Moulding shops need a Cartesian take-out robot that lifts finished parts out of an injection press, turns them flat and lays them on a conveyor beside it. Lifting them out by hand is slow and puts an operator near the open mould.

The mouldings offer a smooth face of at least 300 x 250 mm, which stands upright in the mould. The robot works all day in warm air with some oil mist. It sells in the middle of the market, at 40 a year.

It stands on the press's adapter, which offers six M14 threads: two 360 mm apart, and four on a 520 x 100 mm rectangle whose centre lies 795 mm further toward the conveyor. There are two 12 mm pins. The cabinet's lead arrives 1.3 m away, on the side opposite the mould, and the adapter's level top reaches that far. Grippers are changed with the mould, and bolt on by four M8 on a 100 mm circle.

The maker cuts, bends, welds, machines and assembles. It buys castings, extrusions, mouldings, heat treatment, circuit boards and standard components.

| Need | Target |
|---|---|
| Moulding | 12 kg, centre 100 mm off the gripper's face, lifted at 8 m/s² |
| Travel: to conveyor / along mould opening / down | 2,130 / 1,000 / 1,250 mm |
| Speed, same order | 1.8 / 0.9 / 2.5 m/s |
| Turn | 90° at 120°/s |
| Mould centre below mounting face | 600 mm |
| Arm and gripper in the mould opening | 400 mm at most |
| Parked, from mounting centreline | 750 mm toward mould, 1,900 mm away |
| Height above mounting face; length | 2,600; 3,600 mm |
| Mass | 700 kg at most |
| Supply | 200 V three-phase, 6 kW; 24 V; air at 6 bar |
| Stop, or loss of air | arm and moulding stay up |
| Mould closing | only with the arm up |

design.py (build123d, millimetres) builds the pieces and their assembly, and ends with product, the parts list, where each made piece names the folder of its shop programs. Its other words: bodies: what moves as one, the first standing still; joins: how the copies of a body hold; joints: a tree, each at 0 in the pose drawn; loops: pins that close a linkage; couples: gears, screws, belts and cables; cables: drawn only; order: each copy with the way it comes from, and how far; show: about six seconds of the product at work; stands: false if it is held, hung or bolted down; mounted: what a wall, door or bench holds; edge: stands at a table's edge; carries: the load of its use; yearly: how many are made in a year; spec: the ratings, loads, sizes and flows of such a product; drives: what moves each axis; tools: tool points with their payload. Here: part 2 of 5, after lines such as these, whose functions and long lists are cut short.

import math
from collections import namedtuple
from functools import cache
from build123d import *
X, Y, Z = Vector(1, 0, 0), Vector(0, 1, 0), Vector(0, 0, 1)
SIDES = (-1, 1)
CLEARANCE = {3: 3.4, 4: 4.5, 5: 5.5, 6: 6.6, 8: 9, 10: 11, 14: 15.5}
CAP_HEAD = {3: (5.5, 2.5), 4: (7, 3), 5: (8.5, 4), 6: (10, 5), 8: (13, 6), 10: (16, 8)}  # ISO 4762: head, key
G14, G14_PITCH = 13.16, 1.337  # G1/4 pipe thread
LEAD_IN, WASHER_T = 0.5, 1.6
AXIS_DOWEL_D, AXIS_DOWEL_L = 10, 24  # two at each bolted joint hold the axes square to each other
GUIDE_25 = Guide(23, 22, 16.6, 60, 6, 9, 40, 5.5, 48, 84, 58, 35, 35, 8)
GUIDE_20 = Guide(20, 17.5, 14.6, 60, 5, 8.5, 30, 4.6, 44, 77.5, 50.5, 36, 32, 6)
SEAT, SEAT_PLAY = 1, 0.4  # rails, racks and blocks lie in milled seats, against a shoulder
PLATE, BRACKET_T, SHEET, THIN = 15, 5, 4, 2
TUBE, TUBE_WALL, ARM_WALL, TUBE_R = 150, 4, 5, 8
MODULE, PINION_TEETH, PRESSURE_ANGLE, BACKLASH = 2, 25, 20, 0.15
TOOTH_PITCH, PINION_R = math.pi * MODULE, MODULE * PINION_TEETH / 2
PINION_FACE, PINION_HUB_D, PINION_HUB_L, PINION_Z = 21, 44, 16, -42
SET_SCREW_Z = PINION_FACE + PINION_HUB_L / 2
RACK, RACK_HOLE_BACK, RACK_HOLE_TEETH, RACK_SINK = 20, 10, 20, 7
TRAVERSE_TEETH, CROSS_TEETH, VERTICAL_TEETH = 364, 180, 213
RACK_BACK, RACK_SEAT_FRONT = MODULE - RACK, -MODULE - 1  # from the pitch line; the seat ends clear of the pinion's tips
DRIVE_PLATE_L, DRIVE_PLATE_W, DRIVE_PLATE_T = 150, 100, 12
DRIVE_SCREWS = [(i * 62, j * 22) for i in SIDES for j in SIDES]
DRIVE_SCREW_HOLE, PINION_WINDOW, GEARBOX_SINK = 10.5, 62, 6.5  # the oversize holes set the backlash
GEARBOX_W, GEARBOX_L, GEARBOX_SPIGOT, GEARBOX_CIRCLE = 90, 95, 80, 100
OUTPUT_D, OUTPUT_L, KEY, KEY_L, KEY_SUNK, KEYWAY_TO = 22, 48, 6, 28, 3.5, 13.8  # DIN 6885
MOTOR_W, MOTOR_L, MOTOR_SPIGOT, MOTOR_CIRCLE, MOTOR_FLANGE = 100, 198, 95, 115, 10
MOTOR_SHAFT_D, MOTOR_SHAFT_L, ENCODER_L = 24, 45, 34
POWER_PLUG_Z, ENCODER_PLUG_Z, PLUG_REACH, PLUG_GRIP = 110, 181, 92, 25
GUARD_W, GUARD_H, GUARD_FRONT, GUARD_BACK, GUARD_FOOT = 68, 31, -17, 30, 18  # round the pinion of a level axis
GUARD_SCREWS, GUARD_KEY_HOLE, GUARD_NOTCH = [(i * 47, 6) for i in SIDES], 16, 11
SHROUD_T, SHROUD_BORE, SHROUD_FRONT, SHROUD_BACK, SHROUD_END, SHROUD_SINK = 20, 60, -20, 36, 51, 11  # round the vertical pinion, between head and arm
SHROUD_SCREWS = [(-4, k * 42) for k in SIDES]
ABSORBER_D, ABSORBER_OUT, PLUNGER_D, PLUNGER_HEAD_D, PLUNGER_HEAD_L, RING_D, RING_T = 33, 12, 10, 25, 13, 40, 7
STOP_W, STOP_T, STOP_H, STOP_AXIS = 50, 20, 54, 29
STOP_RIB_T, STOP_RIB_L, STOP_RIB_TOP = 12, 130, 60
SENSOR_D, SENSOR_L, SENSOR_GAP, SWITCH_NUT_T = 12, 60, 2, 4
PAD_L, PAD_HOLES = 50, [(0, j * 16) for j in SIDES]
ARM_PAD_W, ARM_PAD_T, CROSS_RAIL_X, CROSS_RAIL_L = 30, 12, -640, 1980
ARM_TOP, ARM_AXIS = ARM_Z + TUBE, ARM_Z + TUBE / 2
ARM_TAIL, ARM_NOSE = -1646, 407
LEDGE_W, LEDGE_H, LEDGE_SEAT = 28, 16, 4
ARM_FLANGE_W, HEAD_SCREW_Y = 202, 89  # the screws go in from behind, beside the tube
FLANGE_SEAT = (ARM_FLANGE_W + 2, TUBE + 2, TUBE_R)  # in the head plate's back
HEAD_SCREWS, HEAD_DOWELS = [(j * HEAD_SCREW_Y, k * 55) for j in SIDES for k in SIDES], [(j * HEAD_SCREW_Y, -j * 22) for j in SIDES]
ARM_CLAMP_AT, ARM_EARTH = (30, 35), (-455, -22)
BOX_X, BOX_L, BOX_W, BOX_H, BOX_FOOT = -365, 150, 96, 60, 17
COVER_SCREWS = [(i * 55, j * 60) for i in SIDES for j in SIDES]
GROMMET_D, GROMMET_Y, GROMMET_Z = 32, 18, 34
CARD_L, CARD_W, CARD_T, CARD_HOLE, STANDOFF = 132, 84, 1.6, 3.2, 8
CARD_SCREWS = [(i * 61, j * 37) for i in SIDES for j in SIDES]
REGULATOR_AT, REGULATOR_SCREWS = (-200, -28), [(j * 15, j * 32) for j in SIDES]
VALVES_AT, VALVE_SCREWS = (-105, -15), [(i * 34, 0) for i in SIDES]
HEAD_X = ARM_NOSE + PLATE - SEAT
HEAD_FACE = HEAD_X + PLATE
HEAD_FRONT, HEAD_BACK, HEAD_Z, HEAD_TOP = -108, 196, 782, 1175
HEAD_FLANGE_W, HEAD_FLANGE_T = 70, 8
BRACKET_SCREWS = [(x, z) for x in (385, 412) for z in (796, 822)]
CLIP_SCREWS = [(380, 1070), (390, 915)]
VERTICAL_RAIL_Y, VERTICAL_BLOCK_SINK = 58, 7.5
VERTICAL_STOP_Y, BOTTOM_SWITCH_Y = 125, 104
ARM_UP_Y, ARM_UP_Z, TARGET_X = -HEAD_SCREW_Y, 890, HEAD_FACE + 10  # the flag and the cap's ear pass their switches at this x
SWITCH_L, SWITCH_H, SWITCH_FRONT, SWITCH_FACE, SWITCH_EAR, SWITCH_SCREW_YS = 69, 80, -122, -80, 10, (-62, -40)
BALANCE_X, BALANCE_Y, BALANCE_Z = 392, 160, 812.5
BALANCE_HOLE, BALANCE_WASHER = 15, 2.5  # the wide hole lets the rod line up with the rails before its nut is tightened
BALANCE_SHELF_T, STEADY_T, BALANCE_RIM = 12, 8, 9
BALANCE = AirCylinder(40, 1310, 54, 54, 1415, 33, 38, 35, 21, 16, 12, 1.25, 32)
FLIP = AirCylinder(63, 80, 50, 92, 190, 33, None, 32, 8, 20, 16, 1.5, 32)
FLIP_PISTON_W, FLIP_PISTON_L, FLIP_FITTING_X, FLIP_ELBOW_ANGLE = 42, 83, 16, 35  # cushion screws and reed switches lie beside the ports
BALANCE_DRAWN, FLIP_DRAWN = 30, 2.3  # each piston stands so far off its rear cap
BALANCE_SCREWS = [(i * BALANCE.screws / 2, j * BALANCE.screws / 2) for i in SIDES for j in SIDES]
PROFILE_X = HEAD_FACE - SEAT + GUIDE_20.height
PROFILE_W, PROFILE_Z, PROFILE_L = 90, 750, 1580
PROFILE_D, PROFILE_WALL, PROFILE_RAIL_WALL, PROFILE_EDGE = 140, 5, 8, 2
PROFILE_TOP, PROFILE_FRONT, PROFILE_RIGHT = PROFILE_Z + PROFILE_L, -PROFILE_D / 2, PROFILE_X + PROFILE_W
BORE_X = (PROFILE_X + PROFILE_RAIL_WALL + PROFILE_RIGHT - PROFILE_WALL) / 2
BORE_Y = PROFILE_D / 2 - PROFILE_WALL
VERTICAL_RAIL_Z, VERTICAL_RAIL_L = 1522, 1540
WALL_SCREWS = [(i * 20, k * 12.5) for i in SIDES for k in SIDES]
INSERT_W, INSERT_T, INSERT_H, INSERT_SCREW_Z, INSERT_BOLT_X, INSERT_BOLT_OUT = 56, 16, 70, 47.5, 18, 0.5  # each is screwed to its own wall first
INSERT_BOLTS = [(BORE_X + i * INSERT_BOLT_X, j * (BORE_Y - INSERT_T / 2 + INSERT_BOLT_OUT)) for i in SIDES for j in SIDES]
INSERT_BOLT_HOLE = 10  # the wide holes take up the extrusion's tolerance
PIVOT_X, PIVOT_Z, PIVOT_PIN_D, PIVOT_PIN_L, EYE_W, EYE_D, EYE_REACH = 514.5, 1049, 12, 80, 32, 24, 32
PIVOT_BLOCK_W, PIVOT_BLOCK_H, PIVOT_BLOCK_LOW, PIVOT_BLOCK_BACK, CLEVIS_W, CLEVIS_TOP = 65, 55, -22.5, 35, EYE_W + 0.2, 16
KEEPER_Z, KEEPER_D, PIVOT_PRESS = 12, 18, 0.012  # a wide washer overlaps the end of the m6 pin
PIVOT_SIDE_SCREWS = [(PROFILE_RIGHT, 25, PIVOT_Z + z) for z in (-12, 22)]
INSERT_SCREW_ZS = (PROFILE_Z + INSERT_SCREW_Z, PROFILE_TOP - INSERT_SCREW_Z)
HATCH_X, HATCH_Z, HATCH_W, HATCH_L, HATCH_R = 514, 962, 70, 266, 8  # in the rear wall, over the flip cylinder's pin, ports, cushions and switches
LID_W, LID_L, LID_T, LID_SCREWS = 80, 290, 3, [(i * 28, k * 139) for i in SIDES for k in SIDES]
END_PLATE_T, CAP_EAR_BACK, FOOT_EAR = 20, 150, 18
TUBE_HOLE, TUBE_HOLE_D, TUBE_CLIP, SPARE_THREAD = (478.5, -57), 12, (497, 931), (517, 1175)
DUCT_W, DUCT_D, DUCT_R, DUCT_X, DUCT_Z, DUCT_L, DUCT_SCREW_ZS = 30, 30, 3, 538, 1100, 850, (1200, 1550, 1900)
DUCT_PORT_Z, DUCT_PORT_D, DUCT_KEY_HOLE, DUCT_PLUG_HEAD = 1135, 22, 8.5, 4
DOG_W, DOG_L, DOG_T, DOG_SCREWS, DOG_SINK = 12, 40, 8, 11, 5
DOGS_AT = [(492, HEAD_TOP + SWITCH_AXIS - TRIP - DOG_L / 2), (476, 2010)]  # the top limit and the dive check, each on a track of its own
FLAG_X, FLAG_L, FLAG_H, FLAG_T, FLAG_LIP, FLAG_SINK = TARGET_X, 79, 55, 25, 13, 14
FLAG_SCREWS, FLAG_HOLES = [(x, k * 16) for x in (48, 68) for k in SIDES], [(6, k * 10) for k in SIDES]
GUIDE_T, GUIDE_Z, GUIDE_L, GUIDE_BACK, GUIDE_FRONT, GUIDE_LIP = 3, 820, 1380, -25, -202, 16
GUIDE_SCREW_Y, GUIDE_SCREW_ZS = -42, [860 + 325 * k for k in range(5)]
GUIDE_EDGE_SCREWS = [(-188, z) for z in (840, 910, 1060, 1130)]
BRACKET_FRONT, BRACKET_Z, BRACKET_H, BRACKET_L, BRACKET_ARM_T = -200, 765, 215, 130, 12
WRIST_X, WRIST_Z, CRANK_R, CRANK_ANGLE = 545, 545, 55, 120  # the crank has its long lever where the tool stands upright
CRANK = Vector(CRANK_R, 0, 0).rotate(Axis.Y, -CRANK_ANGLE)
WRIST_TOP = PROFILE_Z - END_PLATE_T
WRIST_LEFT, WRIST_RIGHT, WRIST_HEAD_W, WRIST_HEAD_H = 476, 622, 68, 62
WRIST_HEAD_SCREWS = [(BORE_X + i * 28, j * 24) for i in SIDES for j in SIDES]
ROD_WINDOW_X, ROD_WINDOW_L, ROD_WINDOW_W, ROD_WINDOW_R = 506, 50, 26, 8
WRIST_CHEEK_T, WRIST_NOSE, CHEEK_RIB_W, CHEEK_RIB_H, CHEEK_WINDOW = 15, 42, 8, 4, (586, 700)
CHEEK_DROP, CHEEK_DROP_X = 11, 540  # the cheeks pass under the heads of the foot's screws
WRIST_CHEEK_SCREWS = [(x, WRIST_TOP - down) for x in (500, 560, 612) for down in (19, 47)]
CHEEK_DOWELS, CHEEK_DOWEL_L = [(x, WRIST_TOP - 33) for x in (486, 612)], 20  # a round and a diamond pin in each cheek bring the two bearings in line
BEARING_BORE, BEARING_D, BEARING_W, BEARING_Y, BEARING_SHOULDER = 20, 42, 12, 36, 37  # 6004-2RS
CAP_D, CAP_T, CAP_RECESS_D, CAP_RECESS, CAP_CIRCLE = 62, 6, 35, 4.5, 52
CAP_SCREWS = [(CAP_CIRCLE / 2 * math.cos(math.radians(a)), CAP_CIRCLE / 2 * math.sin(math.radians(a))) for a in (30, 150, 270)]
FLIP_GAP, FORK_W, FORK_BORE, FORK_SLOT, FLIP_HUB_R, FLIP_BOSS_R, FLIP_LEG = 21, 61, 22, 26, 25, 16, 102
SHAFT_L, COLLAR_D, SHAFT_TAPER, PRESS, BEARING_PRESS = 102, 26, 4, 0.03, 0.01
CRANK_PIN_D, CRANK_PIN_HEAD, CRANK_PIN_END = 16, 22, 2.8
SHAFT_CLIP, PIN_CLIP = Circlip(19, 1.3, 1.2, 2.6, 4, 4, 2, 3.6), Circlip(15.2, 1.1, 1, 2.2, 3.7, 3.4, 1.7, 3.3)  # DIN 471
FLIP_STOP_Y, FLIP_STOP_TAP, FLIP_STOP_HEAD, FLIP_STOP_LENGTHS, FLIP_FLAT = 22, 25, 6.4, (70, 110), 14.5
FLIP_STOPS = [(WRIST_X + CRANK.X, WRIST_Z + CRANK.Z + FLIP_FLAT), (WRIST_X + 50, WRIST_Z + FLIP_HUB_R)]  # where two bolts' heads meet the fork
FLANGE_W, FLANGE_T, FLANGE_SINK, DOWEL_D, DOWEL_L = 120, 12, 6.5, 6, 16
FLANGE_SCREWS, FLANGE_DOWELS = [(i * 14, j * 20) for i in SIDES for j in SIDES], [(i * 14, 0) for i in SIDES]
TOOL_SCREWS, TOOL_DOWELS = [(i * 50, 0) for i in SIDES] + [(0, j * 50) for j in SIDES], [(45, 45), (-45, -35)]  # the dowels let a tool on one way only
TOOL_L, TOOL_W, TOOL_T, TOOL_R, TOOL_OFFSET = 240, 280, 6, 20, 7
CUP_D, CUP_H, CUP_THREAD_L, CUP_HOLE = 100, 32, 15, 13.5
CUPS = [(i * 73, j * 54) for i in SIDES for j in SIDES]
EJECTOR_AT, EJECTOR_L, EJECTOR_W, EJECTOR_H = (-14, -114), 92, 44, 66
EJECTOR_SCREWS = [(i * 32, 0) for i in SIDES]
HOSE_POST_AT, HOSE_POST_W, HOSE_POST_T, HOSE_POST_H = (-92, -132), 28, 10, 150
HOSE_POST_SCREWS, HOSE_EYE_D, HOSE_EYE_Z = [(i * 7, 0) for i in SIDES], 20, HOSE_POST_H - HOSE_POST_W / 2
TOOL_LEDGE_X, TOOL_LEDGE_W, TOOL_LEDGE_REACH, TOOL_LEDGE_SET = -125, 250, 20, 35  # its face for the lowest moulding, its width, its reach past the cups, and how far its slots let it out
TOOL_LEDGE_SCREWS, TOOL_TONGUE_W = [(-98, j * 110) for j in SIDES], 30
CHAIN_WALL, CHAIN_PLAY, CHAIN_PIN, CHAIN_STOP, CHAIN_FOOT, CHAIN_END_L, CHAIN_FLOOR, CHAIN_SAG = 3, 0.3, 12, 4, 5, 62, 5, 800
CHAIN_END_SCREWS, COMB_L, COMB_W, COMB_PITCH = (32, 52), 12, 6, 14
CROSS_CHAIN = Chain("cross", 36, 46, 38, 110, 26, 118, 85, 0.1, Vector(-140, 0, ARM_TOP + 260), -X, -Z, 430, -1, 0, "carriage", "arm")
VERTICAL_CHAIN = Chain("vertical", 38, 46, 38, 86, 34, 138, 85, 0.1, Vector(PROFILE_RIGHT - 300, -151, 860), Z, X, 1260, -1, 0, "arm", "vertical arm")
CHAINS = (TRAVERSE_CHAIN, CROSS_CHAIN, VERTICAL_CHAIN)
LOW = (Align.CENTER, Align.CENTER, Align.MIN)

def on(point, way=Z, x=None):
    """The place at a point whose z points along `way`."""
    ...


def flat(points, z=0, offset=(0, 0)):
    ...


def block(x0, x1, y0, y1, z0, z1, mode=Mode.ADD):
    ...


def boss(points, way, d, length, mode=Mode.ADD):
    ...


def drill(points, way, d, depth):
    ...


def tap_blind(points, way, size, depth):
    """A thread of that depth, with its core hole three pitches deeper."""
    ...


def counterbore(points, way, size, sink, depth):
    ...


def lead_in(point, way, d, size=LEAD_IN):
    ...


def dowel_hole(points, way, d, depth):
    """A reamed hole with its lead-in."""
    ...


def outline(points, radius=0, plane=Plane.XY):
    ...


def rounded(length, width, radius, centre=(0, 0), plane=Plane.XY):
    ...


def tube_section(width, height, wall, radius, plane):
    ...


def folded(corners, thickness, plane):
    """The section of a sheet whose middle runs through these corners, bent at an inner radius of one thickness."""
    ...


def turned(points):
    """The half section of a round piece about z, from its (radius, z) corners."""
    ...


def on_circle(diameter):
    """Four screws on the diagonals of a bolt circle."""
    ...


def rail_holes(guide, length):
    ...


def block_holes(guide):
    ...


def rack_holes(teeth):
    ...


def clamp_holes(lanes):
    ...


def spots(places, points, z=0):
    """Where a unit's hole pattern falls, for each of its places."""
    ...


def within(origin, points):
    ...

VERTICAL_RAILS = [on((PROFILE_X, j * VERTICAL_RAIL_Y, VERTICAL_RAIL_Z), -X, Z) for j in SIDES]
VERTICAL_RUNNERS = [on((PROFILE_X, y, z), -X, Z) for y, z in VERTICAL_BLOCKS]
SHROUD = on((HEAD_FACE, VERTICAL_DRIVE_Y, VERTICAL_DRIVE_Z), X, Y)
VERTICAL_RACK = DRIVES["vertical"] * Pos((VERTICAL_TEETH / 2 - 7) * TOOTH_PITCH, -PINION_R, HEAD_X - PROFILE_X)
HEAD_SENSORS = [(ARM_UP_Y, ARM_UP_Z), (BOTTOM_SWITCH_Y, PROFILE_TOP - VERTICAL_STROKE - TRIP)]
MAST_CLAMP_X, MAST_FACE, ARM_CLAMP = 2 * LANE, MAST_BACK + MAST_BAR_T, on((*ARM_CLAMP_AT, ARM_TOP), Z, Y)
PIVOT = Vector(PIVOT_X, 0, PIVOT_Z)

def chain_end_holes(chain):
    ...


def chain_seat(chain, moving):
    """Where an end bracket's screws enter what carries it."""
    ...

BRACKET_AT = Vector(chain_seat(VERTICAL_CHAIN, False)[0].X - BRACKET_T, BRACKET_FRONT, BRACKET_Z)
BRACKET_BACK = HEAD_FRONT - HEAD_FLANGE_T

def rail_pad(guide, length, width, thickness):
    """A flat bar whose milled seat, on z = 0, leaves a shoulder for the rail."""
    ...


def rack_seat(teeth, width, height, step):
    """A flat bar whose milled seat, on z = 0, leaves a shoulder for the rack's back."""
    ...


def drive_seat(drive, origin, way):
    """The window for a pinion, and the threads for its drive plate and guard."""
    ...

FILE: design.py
# ================================================================ cross arm and head
@cache
def make_arm_tube():
    top = TUBE / 2
    with BuildPart() as tube:
        extrude(tube_section(TUBE, TUBE, ARM_WALL, TUBE_R, Plane.YZ.offset(ARM_TAIL)), ARM_NOSE - ARM_TAIL)
        drill(within((0, 0, ARM_AXIS), chain_seat(CROSS_CHAIN, True)), -Z, 5, ARM_WALL)
        drill(flat(CARD_SCREWS, top, (BOX_X, 0)), -Z, 3, ARM_WALL)
        drill(flat(COVER_SCREWS, top, (BOX_X, 0)), -Z, 4, ARM_WALL)
        drill(flat(REGULATOR_SCREWS, top, REGULATOR_AT) + flat(VALVE_SCREWS, top, VALVES_AT), -Z, 5, ARM_WALL)
        drill(within((0, 0, ARM_AXIS), spots([ARM_CLAMP], clamp_holes(2))), -Z, 5, ARM_WALL)
        drill(flat([ARM_EARTH], top), -Z, 6, ARM_WALL)
    return tube.part


@cache
def make_arm_flange():
    with BuildPart() as flange:
        extrude(rounded(ARM_FLANGE_W, TUBE, TUBE_R, plane=Plane.YZ), PLATE)
        extrude(rounded(2 * SENSOR_D + 20, SENSOR_D + 6, 6, (-ARM_FLANGE_W / 2, ARM_UP_Z - ARM_AXIS), Plane.YZ), PLATE, mode=Mode.SUBTRACT)  # the arm-up switch passes here
        drill([(0, y, z) for y, z in HEAD_SCREWS], X, CLEARANCE[10], PLATE)
        dowel_hole([(PLATE, y, z) for y, z in HEAD_DOWELS], -X, AXIS_DOWEL_D, PLATE)
    return flange.part


@cache
def make_arm_rail_pad():
    return rail_pad(GUIDE_25, CROSS_RAIL_L, ARM_PAD_W, ARM_PAD_T)


@cache
def make_rack_ledge():
    return rack_seat(CROSS_TEETH, LEDGE_W, LEDGE_H, LEDGE_SEAT)


@cache
def make_arm_pad():  # trips a switch, or takes the earth screws
    with BuildPart() as pad:
        block(-ARM_PAD_W / 2, ARM_PAD_W / 2, -PAD_L / 2, PAD_L / 2, -ARM_PAD_T, 0)
        drill(flat(PAD_HOLES), -Z, 6, ARM_PAD_T)
    return pad.part


@cache
def make_head_plate():
    origin, seat, height = (HEAD_X, 0, HEAD_Z), (GUIDE_20.block_w + SEAT_PLAY) / 2, HEAD_TOP - HEAD_Z
    with BuildPart() as plate:
        block(0, PLATE, HEAD_FRONT, HEAD_BACK, 0, height)
        for j in SIDES:
            block(PLATE - SEAT, PLATE, j * VERTICAL_RAIL_Y - seat, j * VERTICAL_RAIL_Y + seat, 0, height, Mode.SUBTRACT)
        extrude(rounded(*FLANGE_SEAT, (0, ARM_AXIS - HEAD_Z), Plane.YZ), SEAT, mode=Mode.SUBTRACT)
        counterbore([(0, p.Y, p.Z - HEAD_Z) for p in spots(VERTICAL_RUNNERS, block_holes(GUIDE_20))], X, 5, VERTICAL_BLOCK_SINK, PLATE)
        drive_seat("vertical", origin, X)
        drill(within(origin, spots([SHROUD], SHROUD_SCREWS)), -X, 5, PLATE)
        drill([(0, y, ARM_AXIS + z - HEAD_Z) for y, z in HEAD_SCREWS], X, 10, PLATE)
        dowel_hole([(SEAT, y, ARM_AXIS + z - HEAD_Z) for y, z in HEAD_DOWELS], X, AXIS_DOWEL_D, PLATE)
        drill([(0, y, z - HEAD_Z) for y, z in HEAD_SENSORS], X, SENSOR_D, PLATE)
        tap_blind([(PLATE / 2, y, height) for y in SWITCH_SCREW_YS], -Z, 5, 13)
    return plate.part


@cache
def make_head_flange():
    height = HEAD_TOP - HEAD_Z
    with BuildPart() as flange:
        extrude(rounded(HEAD_FLANGE_W, height, 2, (-HEAD_FLANGE_W / 2, height / 2), Plane.XZ), HEAD_FLANGE_T)
        drill([(x - HEAD_FACE, 0, z - HEAD_Z) for x, z in BRACKET_SCREWS], -Y, 6, HEAD_FLANGE_T)
        drill([(x - HEAD_FACE, 0, z - HEAD_Z) for x, z in CLIP_SCREWS], -Y, CLEARANCE[6], HEAD_FLANGE_T)
    return flange.part


@cache
def make_balance_shelf():
    half = BALANCE.width / 2 + BALANCE_RIM
    with BuildPart() as shelf:
        block(-half, HEAD_X - BALANCE_X, -half, half, -BALANCE_SHELF_T, 0)
        drill([(0, 0, 0)], -Z, BALANCE.collar + 0.5, BALANCE_SHELF_T)
        drill(flat(BALANCE_SCREWS), -Z, CLEARANCE[6], BALANCE_SHELF_T)
    return shelf.part


@cache
def make_balance_steady():
    half, slot = BALANCE.width / 2 + BALANCE_RIM, BALANCE.width / 2 + 0.3
    with BuildPart() as steady:
        block(-half, HEAD_X - BALANCE_X, -half, half, -STEADY_T, 0)
        block(-slot, HEAD_X - BALANCE_X, -slot, slot, -STEADY_T, 0, Mode.SUBTRACT)
    return steady.part


@cache
def make_chain_bracket():
    mid = BRACKET_T / 2
    with BuildPart() as bracket:
        extrude(folded([(BRACKET_L, mid), (mid, mid), (mid, BRACKET_BACK - BRACKET_FRONT)], BRACKET_T, Plane.XY), BRACKET_H, dir=Z)
        extrude(outline([(16, BRACKET_H), (BRACKET_L, 8), (BRACKET_L, BRACKET_H)], plane=Plane.XZ), BRACKET_T, dir=Y, mode=Mode.SUBTRACT)  # the gusset's slope
        drill(within(BRACKET_AT, chain_seat(VERTICAL_CHAIN, False)), -X, 5, BRACKET_T)
    return bracket.part


@cache
def make_bracket_arm():
    reach, bar, tab, neck = HEAD_FACE - 8 - BRACKET_AT.X, 20, 70, 128
    with BuildPart() as arm:
        extrude(outline([(BRACKET_T, 0), (neck + 12, 0), (neck + 24, 18), (reach, 18), (reach, tab), (neck + 14, tab), (neck, bar), (BRACKET_T, bar)], 2, Plane.XZ), BRACKET_ARM_T, dir=-Y)
        drill([(x - BRACKET_AT.X, 0, z - BRACKET_Z) for x, z in BRACKET_SCREWS], -Y, CLEARANCE[6], BRACKET_ARM_T)
    return arm.part


@cache
def make_card_box():
    end, floor, top = (BOX_L - THIN) / 2, THIN / 2, BOX_H - 1
    with BuildPart() as box:
        extrude(folded([(-end, top), (-end, floor), (end, floor), (end, top)], THIN, Plane.XZ), BOX_W / 2 - 1, both=True)
        drill(flat(CARD_SCREWS), Z, CLEARANCE[3], THIN)
        drill([(-BOX_L / 2, GROMMET_Y, GROMMET_Z)], X, GROMMET_D, BOX_L)
    return box.part


@cache
def make_card_cover():
    side, foot, top = (BOX_W + THIN) / 2, BOX_W / 2 + THIN + BOX_FOOT, BOX_H + THIN / 2
    with BuildPart() as cover:
        extrude(folded([(-foot, THIN / 2), (-side, THIN / 2), (-side, top), (side, top), (side, THIN / 2), (foot, THIN / 2)], THIN, Plane.YZ), BOX_L / 2, both=True)
        drill(flat(COVER_SCREWS), Z, CLEARANCE[4], THIN)
    return cover.part


@cache
def make_signal_card():
    with BuildPart() as card:
        Box(CARD_L, CARD_W, CARD_T, align=LOW)
        drill(flat(CARD_SCREWS), Z, CARD_HOLE, CARD_T)
    return card.part


# ================================================================ drive pieces and end stops
@cache
def make_drive_plate():
    with BuildPart() as plate:
        extrude(rounded(DRIVE_PLATE_L, DRIVE_PLATE_W, 6), DRIVE_PLATE_T)
        drill([(0, 0, 0)], Z, GEARBOX_SPIGOT, DRIVE_PLATE_T)
        lead_in((0, 0, DRIVE_PLATE_T), -Z, GEARBOX_SPIGOT)
        counterbore(flat(on_circle(GEARBOX_CIRCLE)), Z, 6, GEARBOX_SINK, DRIVE_PLATE_T)
        drill(flat(DRIVE_SCREWS), Z, DRIVE_SCREW_HOLE, DRIVE_PLATE_T)
    return plate.part


@cache
def make_pinion():
    angle = math.radians(PRESSURE_ANGLE)
    base, root, tip = PINION_R * math.cos(angle), PINION_R - 1.25 * MODULE, PINION_R + MODULE

    def flank(r, tooth, side):
        roll = math.acos(min(1, base / r))
        half = (TOOTH_PITCH / 2 - BACKLASH) / (2 * PINION_R) + math.tan(angle) - angle - math.tan(roll) + roll
        turn = 2 * math.pi * tooth / PINION_TEETH + side * half
        return r * math.cos(turn), r * math.sin(turn)

    radii = [base + (tip - base) * k / 4 for k in range(5)]
    with BuildPart() as pinion:
        with BuildSketch():
            with BuildLine():
                for k in range(PINION_TEETH):
                    for side in SIDES:
                        Line(flank(root, k, side), flank(base, k, side))
                        Spline(*[flank(r, k, side) for r in radii])
                    RadiusArc(flank(tip, k, -1), flank(tip, k, 1), -tip)
                    RadiusArc(flank(root, k, 1), flank(root, k + 1, -1), -root)
            make_face()
        extrude(amount=PINION_FACE)
        boss([(0, 0, PINION_FACE)], Z, PINION_HUB_D, PINION_HUB_L)
        length = PINION_FACE + PINION_HUB_L
        drill([(0, 0, 0)], Z, OUTPUT_D, length)
        lead_in((0, 0, length), -Z, OUTPUT_D)
        block(0, KEYWAY_TO, -KEY / 2, KEY / 2, 0, length, Mode.SUBTRACT)
        drill([(0, 0, SET_SCREW_Z)], X, 6, PINION_HUB_D / 2)
    return pinion.part


@cache
def make_pinion_guard():
    """A hat section with a flap at its back, open toward the rack."""
    side, floor, mid, back = (GUARD_W + THIN) / 2, -GUARD_H - THIN / 2, -THIN / 2, GUARD_BACK + 1.5 * THIN
    foot = side + THIN / 2 + GUARD_FOOT
    with BuildPart() as hat:
        extrude(folded([(-foot, mid), (-side, mid), (-side, floor), (side, floor), (side, mid), (foot, mid)], THIN, Plane.XZ.offset(-GUARD_FRONT)), GUARD_BACK - GUARD_FRONT, dir=Y)
        extrude(folded([(0, floor), (back, floor), (back, -THIN)], THIN, Plane.YZ), GUARD_W / 2 - 2 * THIN, both=True)
        drill(flat(GUARD_SCREWS), -Z, CLEARANCE[5], THIN)
        extrude(rounded(GUARD_NOTCH, 2 * GUARD_NOTCH, 3, (0, GUARD_FRONT), Plane.XY.offset(-GUARD_H)), -THIN, mode=Mode.SUBTRACT)  # a driver reaches the saddle's screw through this
    return hat.part


@cache
def make_pinion_shroud():
    """A horseshoe that the rack closes; its slanted sides clear a ball block."""
    half = [(SHROUD_FRONT, SHROUD_END), (8, SHROUD_END), (SHROUD_BACK, 12)]
    with BuildPart() as shroud:
        with BuildSketch() as section:
            add(outline([(x, -y) for x, y in half] + half[::-1]))
            with Locations((-SHROUD_BORE / 2, 0)):
                SlotCenterToCenter(SHROUD_BORE, SHROUD_BORE, mode=Mode.SUBTRACT)
            fillet(section.vertices().filter_by(lambda corner: abs(corner.X) > 1), 2)
        extrude(amount=SHROUD_T, dir=Z)
        counterbore(flat(SHROUD_SCREWS, SHROUD_T), -Z, 5, SHROUD_SINK, SHROUD_T)
    return shroud.part


@cache
def make_absorber_lug():
    with BuildPart() as lug:
        block(-STOP_T, 0, -STOP_W / 2, STOP_W / 2, 0, STOP_H)
        drill([(0, 0, STOP_AXIS)], -X, ABSORBER_D + 0.5, STOP_T)
    return lug.part


@cache
def make_stop_rib():
    with BuildPart() as rib:
        extrude(outline([(0, 0), (0, STOP_H), (-STOP_RIB_TOP, STOP_H), (-STOP_RIB_L, STOP_RIB_T), (-STOP_RIB_L, 0)], plane=Plane.XZ), STOP_RIB_T / 2, both=True)
    return rib.part


# ================================================================ vertical arm
# the rails' face is extruded a seat's depth high, and milled but for two ribs: the shoulders of the rails and the rack
PROFILE_OUTLINE = [(x, j * (PROFILE_D / 2 - y)) for j in SIDES for x, y in [(-SEAT, PROFILE_EDGE + SEAT), (PROFILE_EDGE, 0), (PROFILE_W - PROFILE_EDGE, 0), (PROFILE_W, PROFILE_EDGE)][::-j]]
RAIL_SHOULDER = VERTICAL_RAIL_Y - GUIDE_20.width / 2
PROFILE_SEATS = [(PROFILE_FRONT, -RAIL_SHOULDER), (VERTICAL_RACK.position.Y + RACK_BACK, RAIL_SHOULDER - 8), (RAIL_SHOULDER, -PROFILE_FRONT)]
PROFILE_BORE = [(x, j * (PROFILE_D / 2 - PROFILE_WALL)) for j in SIDES for x in (PROFILE_RAIL_WALL, PROFILE_W - PROFILE_WALL)[::-j]]
PROFILE_AT = Vector(PROFILE_X, 0, PROFILE_Z)


def wall_screws(side, zs):
    return [(BORE_X + x, side * PROFILE_D / 2, at + z) for at in zs for x, z in WALL_SCREWS]


@cache
def make_arm_profile():
    front = [(x, z + k * DOG_SCREWS) for x, z in DOGS_AT for k in SIDES] + [(FLAG_X + x, ARM_UP_Z + z) for x, z in FLAG_SCREWS] + [(DUCT_X, z) for z in DUCT_SCREW_ZS] + [SPARE_THREAD]
    with BuildPart() as profile:
        extrude(outline(PROFILE_OUTLINE), PROFILE_L, dir=Z)
        extrude(outline(PROFILE_BORE), PROFILE_L, dir=Z, mode=Mode.SUBTRACT)
        for y0, y1 in PROFILE_SEATS:
            block(-SEAT, 0, y0, y1, 0, PROFILE_L, Mode.SUBTRACT)
        drill(within(PROFILE_AT, spots(VERTICAL_RAILS, rail_holes(GUIDE_20, VERTICAL_RAIL_L))), X, GUIDE_20.screw, PROFILE_RAIL_WALL)
        drill(within(PROFILE_AT, spots([VERTICAL_RACK], rack_holes(VERTICAL_TEETH))), X, 6, PROFILE_RAIL_WALL)
        for j in SIDES:
            drill(within(PROFILE_AT, wall_screws(j, INSERT_SCREW_ZS)), Y * -j, CLEARANCE[6], PROFILE_WALL)
        drill(within(PROFILE_AT, [*wall_screws(-1, [PIVOT_Z]), (TUBE_CLIP[0], PROFILE_FRONT, TUBE_CLIP[1])]), Y, CLEARANCE[6], PROFILE_WALL)
        drill(within(PROFILE_AT, PIVOT_SIDE_SCREWS), -X, CLEARANCE[6], PROFILE_WALL)
        drill(within(PROFILE_AT, [(x, PROFILE_FRONT, z) for x, z in front]), Y, 4, PROFILE_WALL)
        drill(within(PROFILE_AT, [(DUCT_X, PROFILE_FRONT, DUCT_PORT_Z)]), Y, DUCT_PORT_D, PROFILE_WALL)
        drill(within(PROFILE_AT, [(PROFILE_RIGHT, GUIDE_SCREW_Y, z) for z in GUIDE_SCREW_ZS]), -X, 5, PROFILE_WALL)
        extrude(rounded(HATCH_W, HATCH_L, HATCH_R, (HATCH_X - PROFILE_X, HATCH_Z - PROFILE_Z), Plane.XZ.offset(PROFILE_FRONT)), PROFILE_WALL, mode=Mode.SUBTRACT)
        drill(within(PROFILE_AT, [(HATCH_X + x, -PROFILE_FRONT, HATCH_Z + z) for x, z in LID_SCREWS]), -Y, 4, PROFILE_WALL)
    return profile.part


@cache
def make_hatch_lid():
    with BuildPart() as lid:
        extrude(rounded(LID_W, LID_L, 4), LID_T)
        drill(flat(LID_SCREWS), Z, CLEARANCE[4], LID_T)
    return lid.part

@cache
def make_arm_insert():
    with BuildPart() as insert:
        Box(INSERT_W, INSERT_T, INSERT_H, align=LOW)
        drill([(x, -INSERT_T / 2, INSERT_SCREW_Z + z) for x, z in WALL_SCREWS], Y, 6, INSERT_T)
        tap_blind([(i * INSERT_BOLT_X, INSERT_BOLT_OUT, 0) for i in SIDES], Z, 8, 22)
    return insert.part


@cache
def make_pivot_block():
    """A clevis about its pin; it lies in the corner of the profile's front and right walls."""
    right = PROFILE_RIGHT - PROFILE_WALL - PIVOT_X
    with BuildPart() as pivot:
        block(right - PIVOT_BLOCK_W, right, -BORE_Y, PIVOT_BLOCK_BACK, PIVOT_BLOCK_LOW, PIVOT_BLOCK_LOW + PIVOT_BLOCK_H)
        block(right - PIVOT_BLOCK_W, right, -CLEVIS_W / 2, CLEVIS_W / 2, PIVOT_BLOCK_LOW, CLEVIS_TOP, Mode.SUBTRACT)
        dowel_hole([(0, PIVOT_BLOCK_BACK, 0)], -Y, PIVOT_PIN_D, PIVOT_PIN_L)
        tap_blind([(0, PIVOT_BLOCK_BACK, KEEPER_Z)], -Y, 6, 12)
        tap_blind(within(PIVOT - Y * PROFILE_WALL, wall_screws(-1, [PIVOT_Z])), Y, 6, 14)
        tap_blind(within(PIVOT + X * PROFILE_WALL, PIVOT_SIDE_SCREWS), -X, 6, 14)
    return pivot.part


def end_plate(ear):
    """Closes the profile; its ear meets a shock absorber."""
    with BuildPart() as plate:
        extrude(outline([(PROFILE_X, PROFILE_FRONT), (PROFILE_RIGHT, PROFILE_FRONT), (PROFILE_RIGHT, -PROFILE_FRONT), *ear, (PROFILE_X, 80)], 3, Plane((-PROFILE_X, 0, 0))), END_PLATE_T, dir=Z)
        drill(flat(INSERT_BOLTS, 0, (-PROFILE_X, 0)), Z, INSERT_BOLT_HOLE, END_PLATE_T)
    return plate.part


@cache
def make_arm_cap():
    with BuildPart() as cap:
        add(end_plate([(PROFILE_X + 30, CAP_EAR_BACK), (TARGET_X, CAP_EAR_BACK), (TARGET_X, BOTTOM_SWITCH_Y - 9)]))
        drill([(PROFILE_W / 2, 0, 0)], Z, 8, END_PLATE_T)  # for the hoist's eye bolt
    return cap.part


@cache
def make_arm_foot():
    shift, tip = (-PROFILE_X, 0), BALANCE_X - FOOT_EAR
    with BuildPart() as foot:
        add(end_plate([(PROFILE_X + 20, BALANCE_Y + FOOT_EAR), (tip, BALANCE_Y + FOOT_EAR), (tip, BALANCE_Y - FOOT_EAR)]))
        extrude(rounded(ROD_WINDOW_L, ROD_WINDOW_W, ROD_WINDOW_R, (ROD_WINDOW_X - PROFILE_X, 0)), END_PLATE_T, mode=Mode.SUBTRACT)
        drill(flat(WRIST_HEAD_SCREWS, 0, shift), Z, CLEARANCE[6], END_PLATE_T)
        drill(flat([TUBE_HOLE], 0, shift), Z, TUBE_HOLE_D, END_PLATE_T)
        drill(flat([(BALANCE_X, BALANCE_Y)], 0, shift), Z, BALANCE_HOLE, END_PLATE_T)
    return foot.part


@cache
def make_duct():
    with BuildPart() as duct:
        extrude(tube_section(DUCT_W, DUCT_D, THIN, DUCT_R, Plane.XY), DUCT_L)
        drill([(0, DUCT_D / 2, z - DUCT_Z) for z in DUCT_SCREW_ZS], -Y, CLEARANCE[4], THIN)
        drill([(0, -DUCT_D / 2, z - DUCT_Z) for z in DUCT_SCREW_ZS], Y, DUCT_KEY_HOLE, THIN)
        drill([(0, DUCT_D / 2, DUCT_PORT_Z - DUCT_Z)], -Y, DUCT_PORT_D, THIN)
    return duct.part


@cache
def make_chain_guide():
    mid, origin = GUIDE_T / 2, (PROFILE_RIGHT, 0, GUIDE_Z)
    with BuildPart() as guide:
        extrude(folded([(mid, GUIDE_BACK), (mid, GUIDE_FRONT), (GUIDE_LIP, GUIDE_FRONT)], GUIDE_T, Plane.XY), GUIDE_L, dir=Z)
        drill([(0, y, z - GUIDE_Z) for y, z in [(GUIDE_SCREW_Y, z) for z in GUIDE_SCREW_ZS] + GUIDE_EDGE_SCREWS] + within(origin, chain_seat(VERTICAL_CHAIN, True)), X, CLEARANCE[5], GUIDE_T)
    return guide.part


@cache
def make_switch_dog():
    with BuildPart() as dog:
        Box(DOG_W, DOG_L, DOG_T, align=LOW)
        counterbore([(0, k * DOG_SCREWS, DOG_T) for k in SIDES], -Z, 4, DOG_SINK, DOG_T)
    return dog.part


@cache
def make_arm_up_flag():
    with BuildPart() as flag:
        block(0, FLAG_L, -FLAG_H / 2, FLAG_H / 2, 0, FLAG_T)
        block(0, PROFILE_X - FLAG_X, -FLAG_H / 2, FLAG_H / 2, 0, FLAG_T - FLAG_LIP, Mode.SUBTRACT)  # clears the ball blocks
        counterbore(flat(FLAG_SCREWS, FLAG_T), -Z, 4, FLAG_SINK, FLAG_T)
        drill(flat(FLAG_HOLES, FLAG_T), -Z, CLEARANCE[3], FLAG_LIP)
    return flag.part


# ================================================================ wrist and tool
@cache
def make_wrist_head():
    side, shift = WRIST_HEAD_W / 2, (-WRIST_X, 0)
    with BuildPart() as head:
        block(WRIST_LEFT - WRIST_X, WRIST_RIGHT - WRIST_X, -side, side, -WRIST_HEAD_H, 0)
        extrude(rounded(ROD_WINDOW_L, ROD_WINDOW_W, ROD_WINDOW_R, (ROD_WINDOW_X - WRIST_X, 0)), -WRIST_HEAD_H, mode=Mode.SUBTRACT)
        tap_blind(flat(WRIST_HEAD_SCREWS, 0, shift), -Z, 6, 17)
        for j in SIDES:
            tap_blind([(x - WRIST_X, j * side, z - WRIST_TOP) for x, z in WRIST_CHEEK_SCREWS], Y * -j, 6, 13)
            dowel_hole([(x - WRIST_X, j * side, z - WRIST_TOP) for x, z in CHEEK_DOWELS], Y * -j, DOWEL_D, CHEEK_DOWEL_L / 2)
        tap_blind([(x - WRIST_X, FLIP_STOP_Y, -WRIST_HEAD_H) for x, _ in FLIP_STOPS], Z, 10, FLIP_STOP_TAP)
    return head.part


def wrist_cheek(side):
    """Lies on z = 0 with its bearing seat up; side: -1 for the front one, 1 for the rear."""
    left, right, step, top = WRIST_LEFT - WRIST_X, WRIST_RIGHT - WRIST_X, CHEEK_DROP_X - WRIST_X, WRIST_TOP - WRIST_Z
    neck, nose, seat = top - WRIST_HEAD_H, WRIST_NOSE, BEARING_Y - WRIST_HEAD_W / 2
    corners = [(step + CHEEK_DROP, top), (step, top - CHEEK_DROP), (left, top - CHEEK_DROP), (left, neck), (-nose - 8, neck - 25), (-nose - 8, -20), (-22, -nose), (right - 10, -nose), (right - 10, neck - 15), (right, neck), (right, top)]
    with BuildPart() as cheek:
        extrude(outline([(-side * x, y) for x, y in corners], 6), WRIST_CHEEK_T + CHEEK_RIB_H, dir=Z)
        for y0, y1 in ((-nose, neck), (neck + CHEEK_RIB_W, top)):  # a rib stays between
            block(-right, right, y0, y1, WRIST_CHEEK_T, WRIST_CHEEK_T + CHEEK_RIB_H, Mode.SUBTRACT)
        extrude(rounded(30, 36, 6, (-side * (CHEEK_WINDOW[0] - WRIST_X), CHEEK_WINDOW[1] - WRIST_Z)), WRIST_CHEEK_T, mode=Mode.SUBTRACT)
        extrude(rounded(14, 44, 6, (-side * 46, 56)), WRIST_CHEEK_T, mode=Mode.SUBTRACT)  # window on the stop bolt
        drill([(0, 0, 0)], Z, BEARING_SHOULDER, seat)
        drill([(0, 0, seat)], Z, BEARING_D, WRIST_CHEEK_T)
        lead_in((0, 0, WRIST_CHEEK_T), -Z, BEARING_D)
        drill([(-side * (x - WRIST_X), z - WRIST_Z, 0) for x, z in WRIST_CHEEK_SCREWS], Z, CLEARANCE[6], WRIST_CHEEK_T)
        dowel_hole([(-side * (x - WRIST_X), z - WRIST_Z, 0) for x, z in CHEEK_DOWELS], Z, DOWEL_D, WRIST_CHEEK_T)
        drill(flat(CAP_SCREWS), Z, 4, WRIST_CHEEK_T)
    return cheek.part


@cache
def make_front_cheek():
    return wrist_cheek(-1)


@cache
def make_rear_cheek():
    return wrist_cheek(1)


CAP_SPIGOT = WRIST_HEAD_W / 2 + WRIST_CHEEK_T - BEARING_Y - BEARING_W
CAP_SECTION = [(0, CAP_T), (CAP_D / 2 - 1, CAP_T), (CAP_D / 2, CAP_T - 1), (CAP_D / 2, 0), (BEARING_D / 2 - 0.1, 0), (BEARING_D / 2 - 0.1, -CAP_SPIGOT),
               (CAP_RECESS_D / 2, -CAP_SPIGOT), (CAP_RECESS_D / 2, CAP_RECESS - CAP_SPIGOT), (0, CAP_RECESS - CAP_SPIGOT)]


@cache
def make_bearing_cap():
    with BuildPart() as cap:
        revolve(turned(CAP_SECTION), Axis.Z)
        drill(flat(CAP_SCREWS), Z, CLEARANCE[4], CAP_T)
    return cap.part


@cache
def make_flip_fork():
    crank = (CRANK.X, CRANK.Z)
    with BuildPart() as fork:
        with BuildSketch() as section:
            with BuildLine():  # round the crank's boss and the hub, and down the leg
                lean = math.degrees(math.acos((FLIP_HUB_R - FLIP_BOSS_R) / CRANK_R))
                hub = CenterArc((0, 0), FLIP_HUB_R, 0, CRANK_ANGLE - lean)
                eye = CenterArc(crank, FLIP_BOSS_R, CRANK_ANGLE - lean, 2 * lean)
                Line(hub @ 1, eye @ 0)
                heel = Vector(FLIP_HUB_R, 0).rotate(Axis.Z, CRANK_ANGLE + lean)
                knee = heel + (heel - eye @ 1).normalized() * 10
                Polyline(eye @ 1, knee, (knee.X, -FLIP_LEG / 2), (-FLIP_HUB_R, -FLIP_LEG * 0.7), (-FLIP_HUB_R, -FLIP_LEG), (FLIP_HUB_R, -FLIP_LEG), hub @ 0)
            make_face()
            fillet([section.vertices().sort_by_distance(corner)[0] for corner in (knee, (knee.X, -FLIP_LEG / 2))], 12)
        extrude(amount=FORK_W / 2, both=True)
        block(-2 * CRANK_R, 0, CRANK.Z + FLIP_FLAT, 2 * CRANK_R, -FORK_W / 2, FORK_W / 2, Mode.SUBTRACT)  # flat for the stop bolt
        block(-2 * CRANK_R, CRANK_R, FORK_SLOT, 2 * CRANK_R, -FLIP_GAP / 2, FLIP_GAP / 2, Mode.SUBTRACT)  # for the rod end
        dowel_hole([(0, 0, -FORK_W / 2)], Z, FORK_BORE, FORK_W)
        dowel_hole([(*crank, FORK_W / 2)], -Z, CRANK_PIN_D, FORK_W)
        tap_blind([(x, -FLIP_LEG, z) for x, z in FLANGE_SCREWS], Y, 6, 17)
        dowel_hole([(x, -FLIP_LEG, z) for x, z in FLANGE_DOWELS], Y, DOWEL_D, DOWEL_L / 2)
    return fork.part


SHAFT_GROOVE_Z = BEARING_Y + BEARING_W
FORK_SEAT_R, BEARING_SEAT_R = (FORK_BORE + PRESS) / 2, (BEARING_BORE + BEARING_PRESS) / 2
SHAFT_END = [(0, SHAFT_L / 2), (BEARING_SEAT_R - LEAD_IN, SHAFT_L / 2), (BEARING_SEAT_R, SHAFT_L / 2 - LEAD_IN)]
SHAFT_FRONT = [*[(r, -z) for r, z in SHAFT_END], (BEARING_SEAT_R, -FORK_W / 2), (FORK_SEAT_R, SHAFT_TAPER - FORK_W / 2), (FORK_SEAT_R, FORK_W / 2), (COLLAR_D / 2, FORK_W / 2)]
SHAFT_REAR = [*SHAFT_END, (BEARING_SEAT_R, BEARING_Y), (COLLAR_D / 2, BEARING_Y)]


def groove(clip, shaft_d, z):
    """A circlip's groove from z upward."""
    return turned([(clip.groove / 2, z), (shaft_d, z), (shaft_d, z + clip.groove_w), (clip.groove / 2, z + clip.groove_w)])


@cache
def make_wrist_shaft():
    with BuildPart() as shaft:
        revolve(turned(SHAFT_FRONT + SHAFT_REAR[::-1]), Axis.Z)
        for z in (SHAFT_GROOVE_Z, -SHAFT_GROOVE_Z - SHAFT_CLIP.groove_w):
            revolve(groove(SHAFT_CLIP, BEARING_BORE, z), Axis.Z, mode=Mode.SUBTRACT)
    return shaft.part


SPACER_L, SPACER_BORE = BEARING_Y - FORK_W / 2, BEARING_BORE + 0.2


@cache
def make_shaft_spacer():
    with BuildPart() as spacer:
        Cylinder(COLLAR_D / 2, SPACER_L, align=LOW)
        drill([(0, 0, 0)], Z, SPACER_BORE, SPACER_L)
    return spacer.part


PIN_R, PIN_TIP = (CRANK_PIN_D - 0.04) / 2, FORK_W + CRANK_PIN_END
PIN_SECTION = [(0, -CRANK_PIN_END), (CRANK_PIN_HEAD / 2, -CRANK_PIN_END), (CRANK_PIN_HEAD / 2, 0), (PIN_R, 0), (PIN_R, PIN_TIP - LEAD_IN), (PIN_R - LEAD_IN, PIN_TIP), (0, PIN_TIP)]


@cache
def make_crank_pin():
    with BuildPart() as pin:
        revolve(turned(PIN_SECTION), Axis.Z)
        revolve(groove(PIN_CLIP, CRANK_PIN_D, FORK_W), Axis.Z, mode=Mode.SUBTRACT)
    return pin.part


@cache
def make_tool_flange():
    with BuildPart() as flange:
        extrude(rounded(FLANGE_W, FLANGE_W, 8), FLANGE_T)
        counterbore(flat(FLANGE_SCREWS), Z, 6, FLANGE_SINK, FLANGE_T)
        drill(flat(TOOL_SCREWS), Z, 8, FLANGE_T)
        dowel_hole(flat(TOOL_DOWELS), Z, DOWEL_D, FLANGE_T)
        dowel_hole(flat(FLANGE_DOWELS, FLANGE_T), -Z, DOWEL_D, FLANGE_T)
    return flange.part


@cache
def make_tool_plate():
    with BuildPart() as plate:
        extrude(rounded(TOOL_L, TOOL_W, TOOL_R, (TOOL_OFFSET, 0)), TOOL_T)
        drill(flat(TOOL_SCREWS), Z, CLEARANCE[8], TOOL_T)
        drill(flat(TOOL_DOWELS), Z, DOWEL_D + 0.2, TOOL_T)
        drill(flat(CUPS), Z, CUP_HOLE, TOOL_T)
        drill(flat(EJECTOR_SCREWS, 0, EJECTOR_AT), Z, CLEARANCE[5], TOOL_T)
        drill(flat(HOSE_POST_SCREWS, 0, HOSE_POST_AT), Z, CLEARANCE[5], TOOL_T)
        drill(flat(TOOL_LEDGE_SCREWS), Z, 6, TOOL_T)
    return plate.part


@cache
def make_tool_ledge():
    """Hangs under the tool plate, and lies below the moulding when the tool is upright."""
    x, mid, end = TOOL_LEDGE_X - SHEET / 2, -SHEET / 2, TOOL_LEDGE_SCREWS[0][0] + TOOL_LEDGE_SET + 10
    with BuildPart() as ledge:
        extrude(folded([(x, -CUP_H - TOOL_LEDGE_REACH), (x, mid), (end, mid)], SHEET, Plane.XZ), TOOL_LEDGE_W / 2, both=True)
        extrude(rounded(2 * (-TOOL_LEDGE_X - 10), TOOL_LEDGE_W - 2 * TOOL_TONGUE_W, 8), -SHEET, mode=Mode.SUBTRACT)  # leaves two tongues, beside the cups' fittings
        with BuildSketch():
            with Locations(*[(screw_x + TOOL_LEDGE_SET / 2, screw_y) for screw_x, screw_y in TOOL_LEDGE_SCREWS]):
                SlotCenterToCenter(TOOL_LEDGE_SET, CLEARANCE[6])
        extrude(amount=-SHEET, mode=Mode.SUBTRACT)
    return ledge.part


@cache
def make_hose_post():
    with BuildPart() as post:
        Box(HOSE_POST_W, HOSE_POST_T, HOSE_POST_H, align=LOW)
        tap_blind(flat(HOSE_POST_SCREWS), Z, 5, 13)
        drill([(0, -HOSE_POST_T / 2, HOSE_EYE_Z)], Y, HOSE_EYE_D, HOSE_POST_T)
    return post.part


# ================================================================ bought: guides, racks and drives
def rail_section(guide, play):
    w, n, h = guide.width / 2 + play, guide.waist / 2 + play, guide.tall
    half = [(w, -play), (w, h * 0.45), (n, h * 0.58), (n, h * 0.68), (w, h * 0.8), (w, h * 0.95 + play), (w - h * 0.05, h + play)]
    return outline(half + [(-y, z) for y, z in half[::-1]], plane=Plane.YZ)


@cache
def make_rail(guide, length):
    with BuildPart() as rail:
        extrude(rail_section(guide, 0), length / 2, both=True)
        with BuildSketch() as plan:
            Rectangle(length, guide.width)
            chamfer(plan.vertices(), 1)  # lead-ins for the blocks
        extrude(amount=guide.tall, mode=Mode.INTERSECT)
        with Locations(*flat(rail_holes(guide, length), guide.tall)):
            CounterBoreHole(guide.screw / 2 + 0.5, CAP_HEAD[guide.screw][0] / 2 + 0.5, guide.sink, guide.tall)
    return rail.part


@cache
def make_ball_block(guide):
    side, end = guide.block_w / 2, guide.block_l / 2
    with BuildPart() as runner:
        block(-guide.steel_l / 2, guide.steel_l / 2, -side, side, guide.gap, guide.height)
        block(-end, end, 1 - side, side - 1, guide.gap, guide.height - 2)  # end caps with wipers
        extrude(rail_section(guide, 0.1), end, both=True, mode=Mode.SUBTRACT)
        drill(flat(block_holes(guide), guide.height), -Z, guide.screw, guide.deep)
    return runner.part


@cache
def make_rack(teeth):
    """Along x, with its pitch line on y = 0 and half a gap at each end."""
    half, slope, root = teeth * TOOTH_PITCH / 2, math.tan(math.radians(PRESSURE_ANGLE)), -1.25 * MODULE
    tooth = [(side * (TOOTH_PITCH / 4 - y * slope), y) for side, y in ((-1, root), (-1, MODULE), (1, MODULE), (1, root))]
    edge = [((k + 0.5) * TOOTH_PITCH - half + x, y) for k in range(teeth) for x, y in tooth]
    with BuildPart() as rack:
        extrude(outline([(-half, MODULE - RACK), (-half, root), *edge, (half, root), (half, MODULE - RACK)]), RACK, dir=Z)
        counterbore(flat(rack_holes(teeth), RACK), -Z, 6, RACK_SINK, RACK)
    return rack.part


GEARBOX_TAP, MOTOR_TAP = 14, 18
OUTPUT_SECTION = [(0, -OUTPUT_L), (OUTPUT_D / 2 - 1, -OUTPUT_L), (OUTPUT_D / 2 - 0.005, 1 - OUTPUT_L), (OUTPUT_D / 2 - 0.005, -17), (17.5, -17), (17.5, 22), (34, 22), (34, 44), (0, 44)]
INPUT_SECTION = [(0, 44.5), (20, 44.5), (20, 70), (28, 70), (28, 88), (MOTOR_SHAFT_D / 2, 88), (MOTOR_SHAFT_D / 2, 48), (0, 48)]
HUB_SCREW, HUB_SLIT, HUB_TAP = Vector(19, 7, 79), 2, 20  # the clamping hub's screw, across its slit
KEY_SEAT = on((OUTPUT_D / 2 - KEY_SUNK, 0, KEY_L / 2 + 2 - OUTPUT_L), X, Z)


@cache
def make_gearbox():
    with BuildPart() as case:
        extrude(rounded(GEARBOX_W, GEARBOX_W, 6), 22)
        Cylinder(GEARBOX_W / 2 - 1, GEARBOX_L, align=LOW)  # ring gear
        extrude(rounded(MOTOR_W, MOTOR_W, 6, plane=Plane.XY.offset(GEARBOX_L)), -35)
        boss([(0, 0, 0)], -Z, GEARBOX_SPIGOT - 0.04, 10)
        revolve(turned([(0, -10), (17.55, -10), (17.55, 21.9), (36, 21.9), (36, 56), (20.05, 56), (20.05, 68), (30, 68), (30, GEARBOX_L - 4), (MOTOR_SPIGOT / 2, GEARBOX_L - 4), (MOTOR_SPIGOT / 2, GEARBOX_L), (0, GEARBOX_L)]), Axis.Z, mode=Mode.SUBTRACT)
        drill(flat(on_circle(GEARBOX_CIRCLE)), Z, 6, GEARBOX_TAP)
        drill([HUB_SCREW], Y, 12, MOTOR_W / 2)  # for the key
        drill(flat(on_circle(MOTOR_CIRCLE), GEARBOX_L), -Z, 8, MOTOR_TAP)
    return case.part


@cache
def make_gearbox_output():
    with BuildPart() as carrier:
        revolve(turned(OUTPUT_SECTION), Axis.Z)
        with BuildSketch(Plane(KEY_SEAT)):
            SlotOverall(KEY_L, KEY)
        extrude(amount=KEY, mode=Mode.SUBTRACT)
    return carrier.part


@cache
def make_gearbox_input():
    with BuildPart() as hub:
        revolve(turned(INPUT_SECTION), Axis.Z)
        block(0, 30, -HUB_SLIT / 2, HUB_SLIT / 2, 48, GEARBOX_L, Mode.SUBTRACT)
        counterbore([HUB_SCREW + Y * HUB_TAP], -Y, 6, HUB_TAP, HUB_TAP + HUB_SCREW.Y)
        drill([HUB_SCREW], -Y, 6, HUB_TAP + HUB_SCREW.Y)
    return hub.part


@cache
def make_key():
    with BuildPart() as key:
        with BuildSketch():
            SlotOverall(KEY_L, KEY)
        extrude(amount=KEY)
        chamfer(key.faces().sort_by(Axis.Z)[0].edges() + key.faces().sort_by(Axis.Z)[-1].edges(), 0.3)
    return key.part


def rotor_section(play):
    """Shaft, magnets, brake disc and encoder disc."""
    steps = [(MOTOR_SHAFT_D / 2, -MOTOR_SHAFT_L), (15, -3), (30, 20), (12.5, 125), (36, 140), (12.5, 146), (5, 165), (25, 180), (0, 183)]
    corners = [(0, -MOTOR_SHAFT_L)]
    for (r, z), (wider, end) in zip(steps, steps[1:]):
        corners += [(r + play, corners[-1][1]), (r + play, end + play * (-1 if wider > r else 1))]
    return turned(corners + [(0, corners[-1][1])])


@cache
def make_servo_motor():
    with BuildPart() as case:
        extrude(rounded(MOTOR_W, MOTOR_W, 6), MOTOR_FLANGE)
        with BuildSketch():
            Rectangle(MOTOR_W - 2, MOTOR_W - 2)
            with Locations(*on_circle(MOTOR_CIRCLE + 6)):
                RectangleRounded(24, 24, 8, mode=Mode.SUBTRACT)  # room for the screws
        extrude(amount=MOTOR_L - ENCODER_L)
        extrude(rounded(MOTOR_W - 20, MOTOR_W - 20, 25), MOTOR_L)  # encoder cover
        boss([(0, 0, 0)], -Z, MOTOR_SPIGOT - 0.04, 3)
        boss([(0, 0, POWER_PLUG_Z)], X, 27, PLUG_REACH)  # M23 plugs
        boss([(0, 0, ENCODER_PLUG_Z)], X, 22, PLUG_REACH)
        drill([(PLUG_REACH, 0, z) for z in (POWER_PLUG_Z, ENCODER_PLUG_Z)], -X, 12, PLUG_GRIP)
        revolve(rotor_section(0.08), Axis.Z, mode=Mode.SUBTRACT)
        drill(flat(on_circle(MOTOR_CIRCLE)), Z, CLEARANCE[8], MOTOR_FLANGE)
    return case.part


@cache
def make_servo_rotor():
    with BuildPart() as rotor:
        revolve(rotor_section(0), Axis.Z)
    return rotor.part


# ================================================================ bought: energy chains
def chain_side(chain, level, x0, x1, pin_x):
    """A pair of side plates from x0 to x1 with a round end about pin_x; level 0 is the outer pair, whose end leaves two faces for the stops, and 1 the inner."""
    outer = chain.width / 2 - level * (CHAIN_WALL + CHAIN_PLAY)
    for j in SIDES:
        block(x0, x1, j * outer, j * (outer - CHAIN_WALL), -chain.height / 2, chain.height / 2)
        boss([(pin_x, j * outer, 0)], Y * -j, chain.height - 2 * CHAIN_STOP * (1 - level), CHAIN_WALL)
        if level:
            boss([(pin_x, j * outer, 0)], Y * j, CHAIN_PIN, CHAIN_WALL + CHAIN_PLAY)
        else:
            drill([(pin_x, j * outer, 0)], Y * -j, CHAIN_PIN + CHAIN_PLAY, CHAIN_WALL)


def chain_stops(chain, x0, pin_x, inside=1):
    """Outer plates from x0 to the next pin. Their ends stop the next link where it lies straight, and at the least radius, which is toward z = `inside`."""
    top, way, limit = chain.height / 2, math.copysign(1, x0 - pin_x), math.radians(chain_limit(chain))
    relief = pin_x + way * top * math.sin(limit)
    corners = [(x0, -top), (pin_x + way * top * math.tan(math.radians(chain.slack)), -top), (pin_x, 0), (relief, top * math.cos(limit)), (relief, top), (x0, top)]
    for j in SIDES:
        extrude(outline([(x, z * inside) for x, z in corners], plane=Plane.XZ.offset(j * chain.width / 2)), CHAIN_WALL, dir=Y * j)
    drill([(pin_x, -chain.width / 2, 0)], Y, chain.height - 2 * (CHAIN_STOP - CHAIN_PLAY), chain.width)


def chain_inside(chain):
    return chain.width / 2 - 2 * (CHAIN_WALL + CHAIN_PLAY)


def chain_limit(chain):
    """The angle at which a link's stop meets the next."""
    return round(2 * math.degrees(math.asin(chain.pitch / 2 / chain.least)), 1)


@cache
def make_chain_link(name):
    chain = next(c for c in CHAINS if c.name == name)
    pitch, top, inside, clear = chain.pitch, chain.height / 2, chain_inside(chain), chain.height / 2 + 0.5
    with BuildPart() as link:
        chain_stops(chain, pitch / 2 - 5, pitch)
        chain_side(chain, 0, 0, pitch / 2, 0)
        chain_side(chain, 1, clear, pitch, pitch)
        for j in SIDES:
            block(clear, pitch - clear, j * (inside - 1), j * (chain.width / 2 - 1), -top, top)
        for k in SIDES:  # cross bars
            block((pitch - chain.bar) / 2, (pitch + chain.bar) / 2, -inside, inside, k * top, k * (top - CHAIN_WALL))
    return link.part


@cache
def make_chain_end(name, moving):
    chain = next(c for c in CHAINS if c.name == name)
    top, clear = chain.height / 2, chain.height / 2 + 3
    side = chain.width / 2 - (0 if moving else CHAIN_WALL + CHAIN_PLAY)
    with BuildPart() as bracket:
        if not moving:
            chain_stops(chain, CHAIN_END_L, 0, -1 if chain is CROSS_CHAIN else 1)
            for j in SIDES:
                block(clear, CHAIN_END_L, j * (side - 1), j * (side + 1), -top, top)
        chain_side(chain, 0 if moving else 1, 0, CHAIN_END_L, 0)
        block(clear, CHAIN_END_L, -side, side, -top - CHAIN_FOOT, CHAIN_FLOOR - top - CHAIN_FOOT)
        with Locations((CHAIN_END_L, 0, -top - CHAIN_FOOT)), GridLocations(0, COMB_PITCH, 1, int(chain.width / COMB_PITCH) - 2):
            Box(COMB_L, COMB_W, CHAIN_FLOOR, align=(Align.MIN, Align.CENTER, Align.MIN))  # the cables are tied to these teeth
        drill(flat(chain_end_holes(chain), -top), -Z, CLEARANCE[5], CHAIN_FLOOR)
    return bracket.part


# ================================================================ bought: pneumatics, switches and small parts
def barrel(cylinder, z):
    """Caps, slotted barrel and ports of an air cylinder, from its rear face at z to its collar; the ports face -y."""
    front, width, depth = z + cylinder.body, cylinder.width, cylinder.depth
    for cap in (z, front - cylinder.cap):
        extrude(rounded(width, depth, 5, plane=Plane.XY.offset(cap)), cylinder.cap)
    with BuildSketch(Plane.XY.offset(z)) as section:
        RectangleRounded(width - 3, depth - 3, 6)
        if cylinder is BALANCE:
            with PolarLocations(width / 2 - 2, 4), GridLocations(1, width / 3, 1, 2):
                Rectangle(6, 5, mode=Mode.SUBTRACT)  # sensor slots
    extrude(section.sketch, cylinder.body)
    boss([(0, 0, front)], Z, cylinder.collar, cylinder.collar_l)
    extrude(piston_section(cylinder, z + cylinder.cap, 0), cylinder.body - 2 * cylinder.cap, mode=Mode.SUBTRACT)
    drill([(0, 0, front - cylinder.cap)], Z, cylinder.rod + 0.1, cylinder.cap + cylinder.collar_l)
    drill([(0, -depth / 2, port) for port in cylinder_ports(cylinder, z)], Y, G14, 10)


def piston_section(cylinder, z, play):
    with BuildSketch(Plane.XY.offset(z)) as section:
        if cylinder is FLIP:
            SlotOverall(FLIP_PISTON_L - play, FLIP_PISTON_W - play, rotation=90)
        else:
            Circle((cylinder.bore - play) / 2)
    return section.sketch


def cylinder_ports(cylinder, z):
    return z + cylinder.cap / 2, z + cylinder.body - cylinder.cap / 2


def piston_rod(cylinder, z, drawn, shoulder):
    """Piston and rod in a barrel that starts at z."""
    with BuildPart() as rod:
        start = z + cylinder.cap + drawn
        extrude(piston_section(cylinder, start, 0.1), cylinder.body - 2 * cylinder.cap - cylinder.stroke)
        boss([(0, 0, start)], Z, cylinder.rod, shoulder - start)
        boss([(0, 0, shoulder)], Z, cylinder.thread, cylinder.thread_l)
    return rod.part


BALANCE_SHOULDER = BALANCE_Z - PROFILE_Z - BALANCE_WASHER


@cache
def make_balance_cylinder():
    with BuildPart() as body:
        barrel(BALANCE, -BALANCE.body)
        drill(flat(BALANCE_SCREWS), -Z, 6, 16)
    return body.part


@cache
def make_balance_rod():
    return piston_rod(BALANCE, -BALANCE.body, BALANCE_DRAWN, BALANCE_SHOULDER)
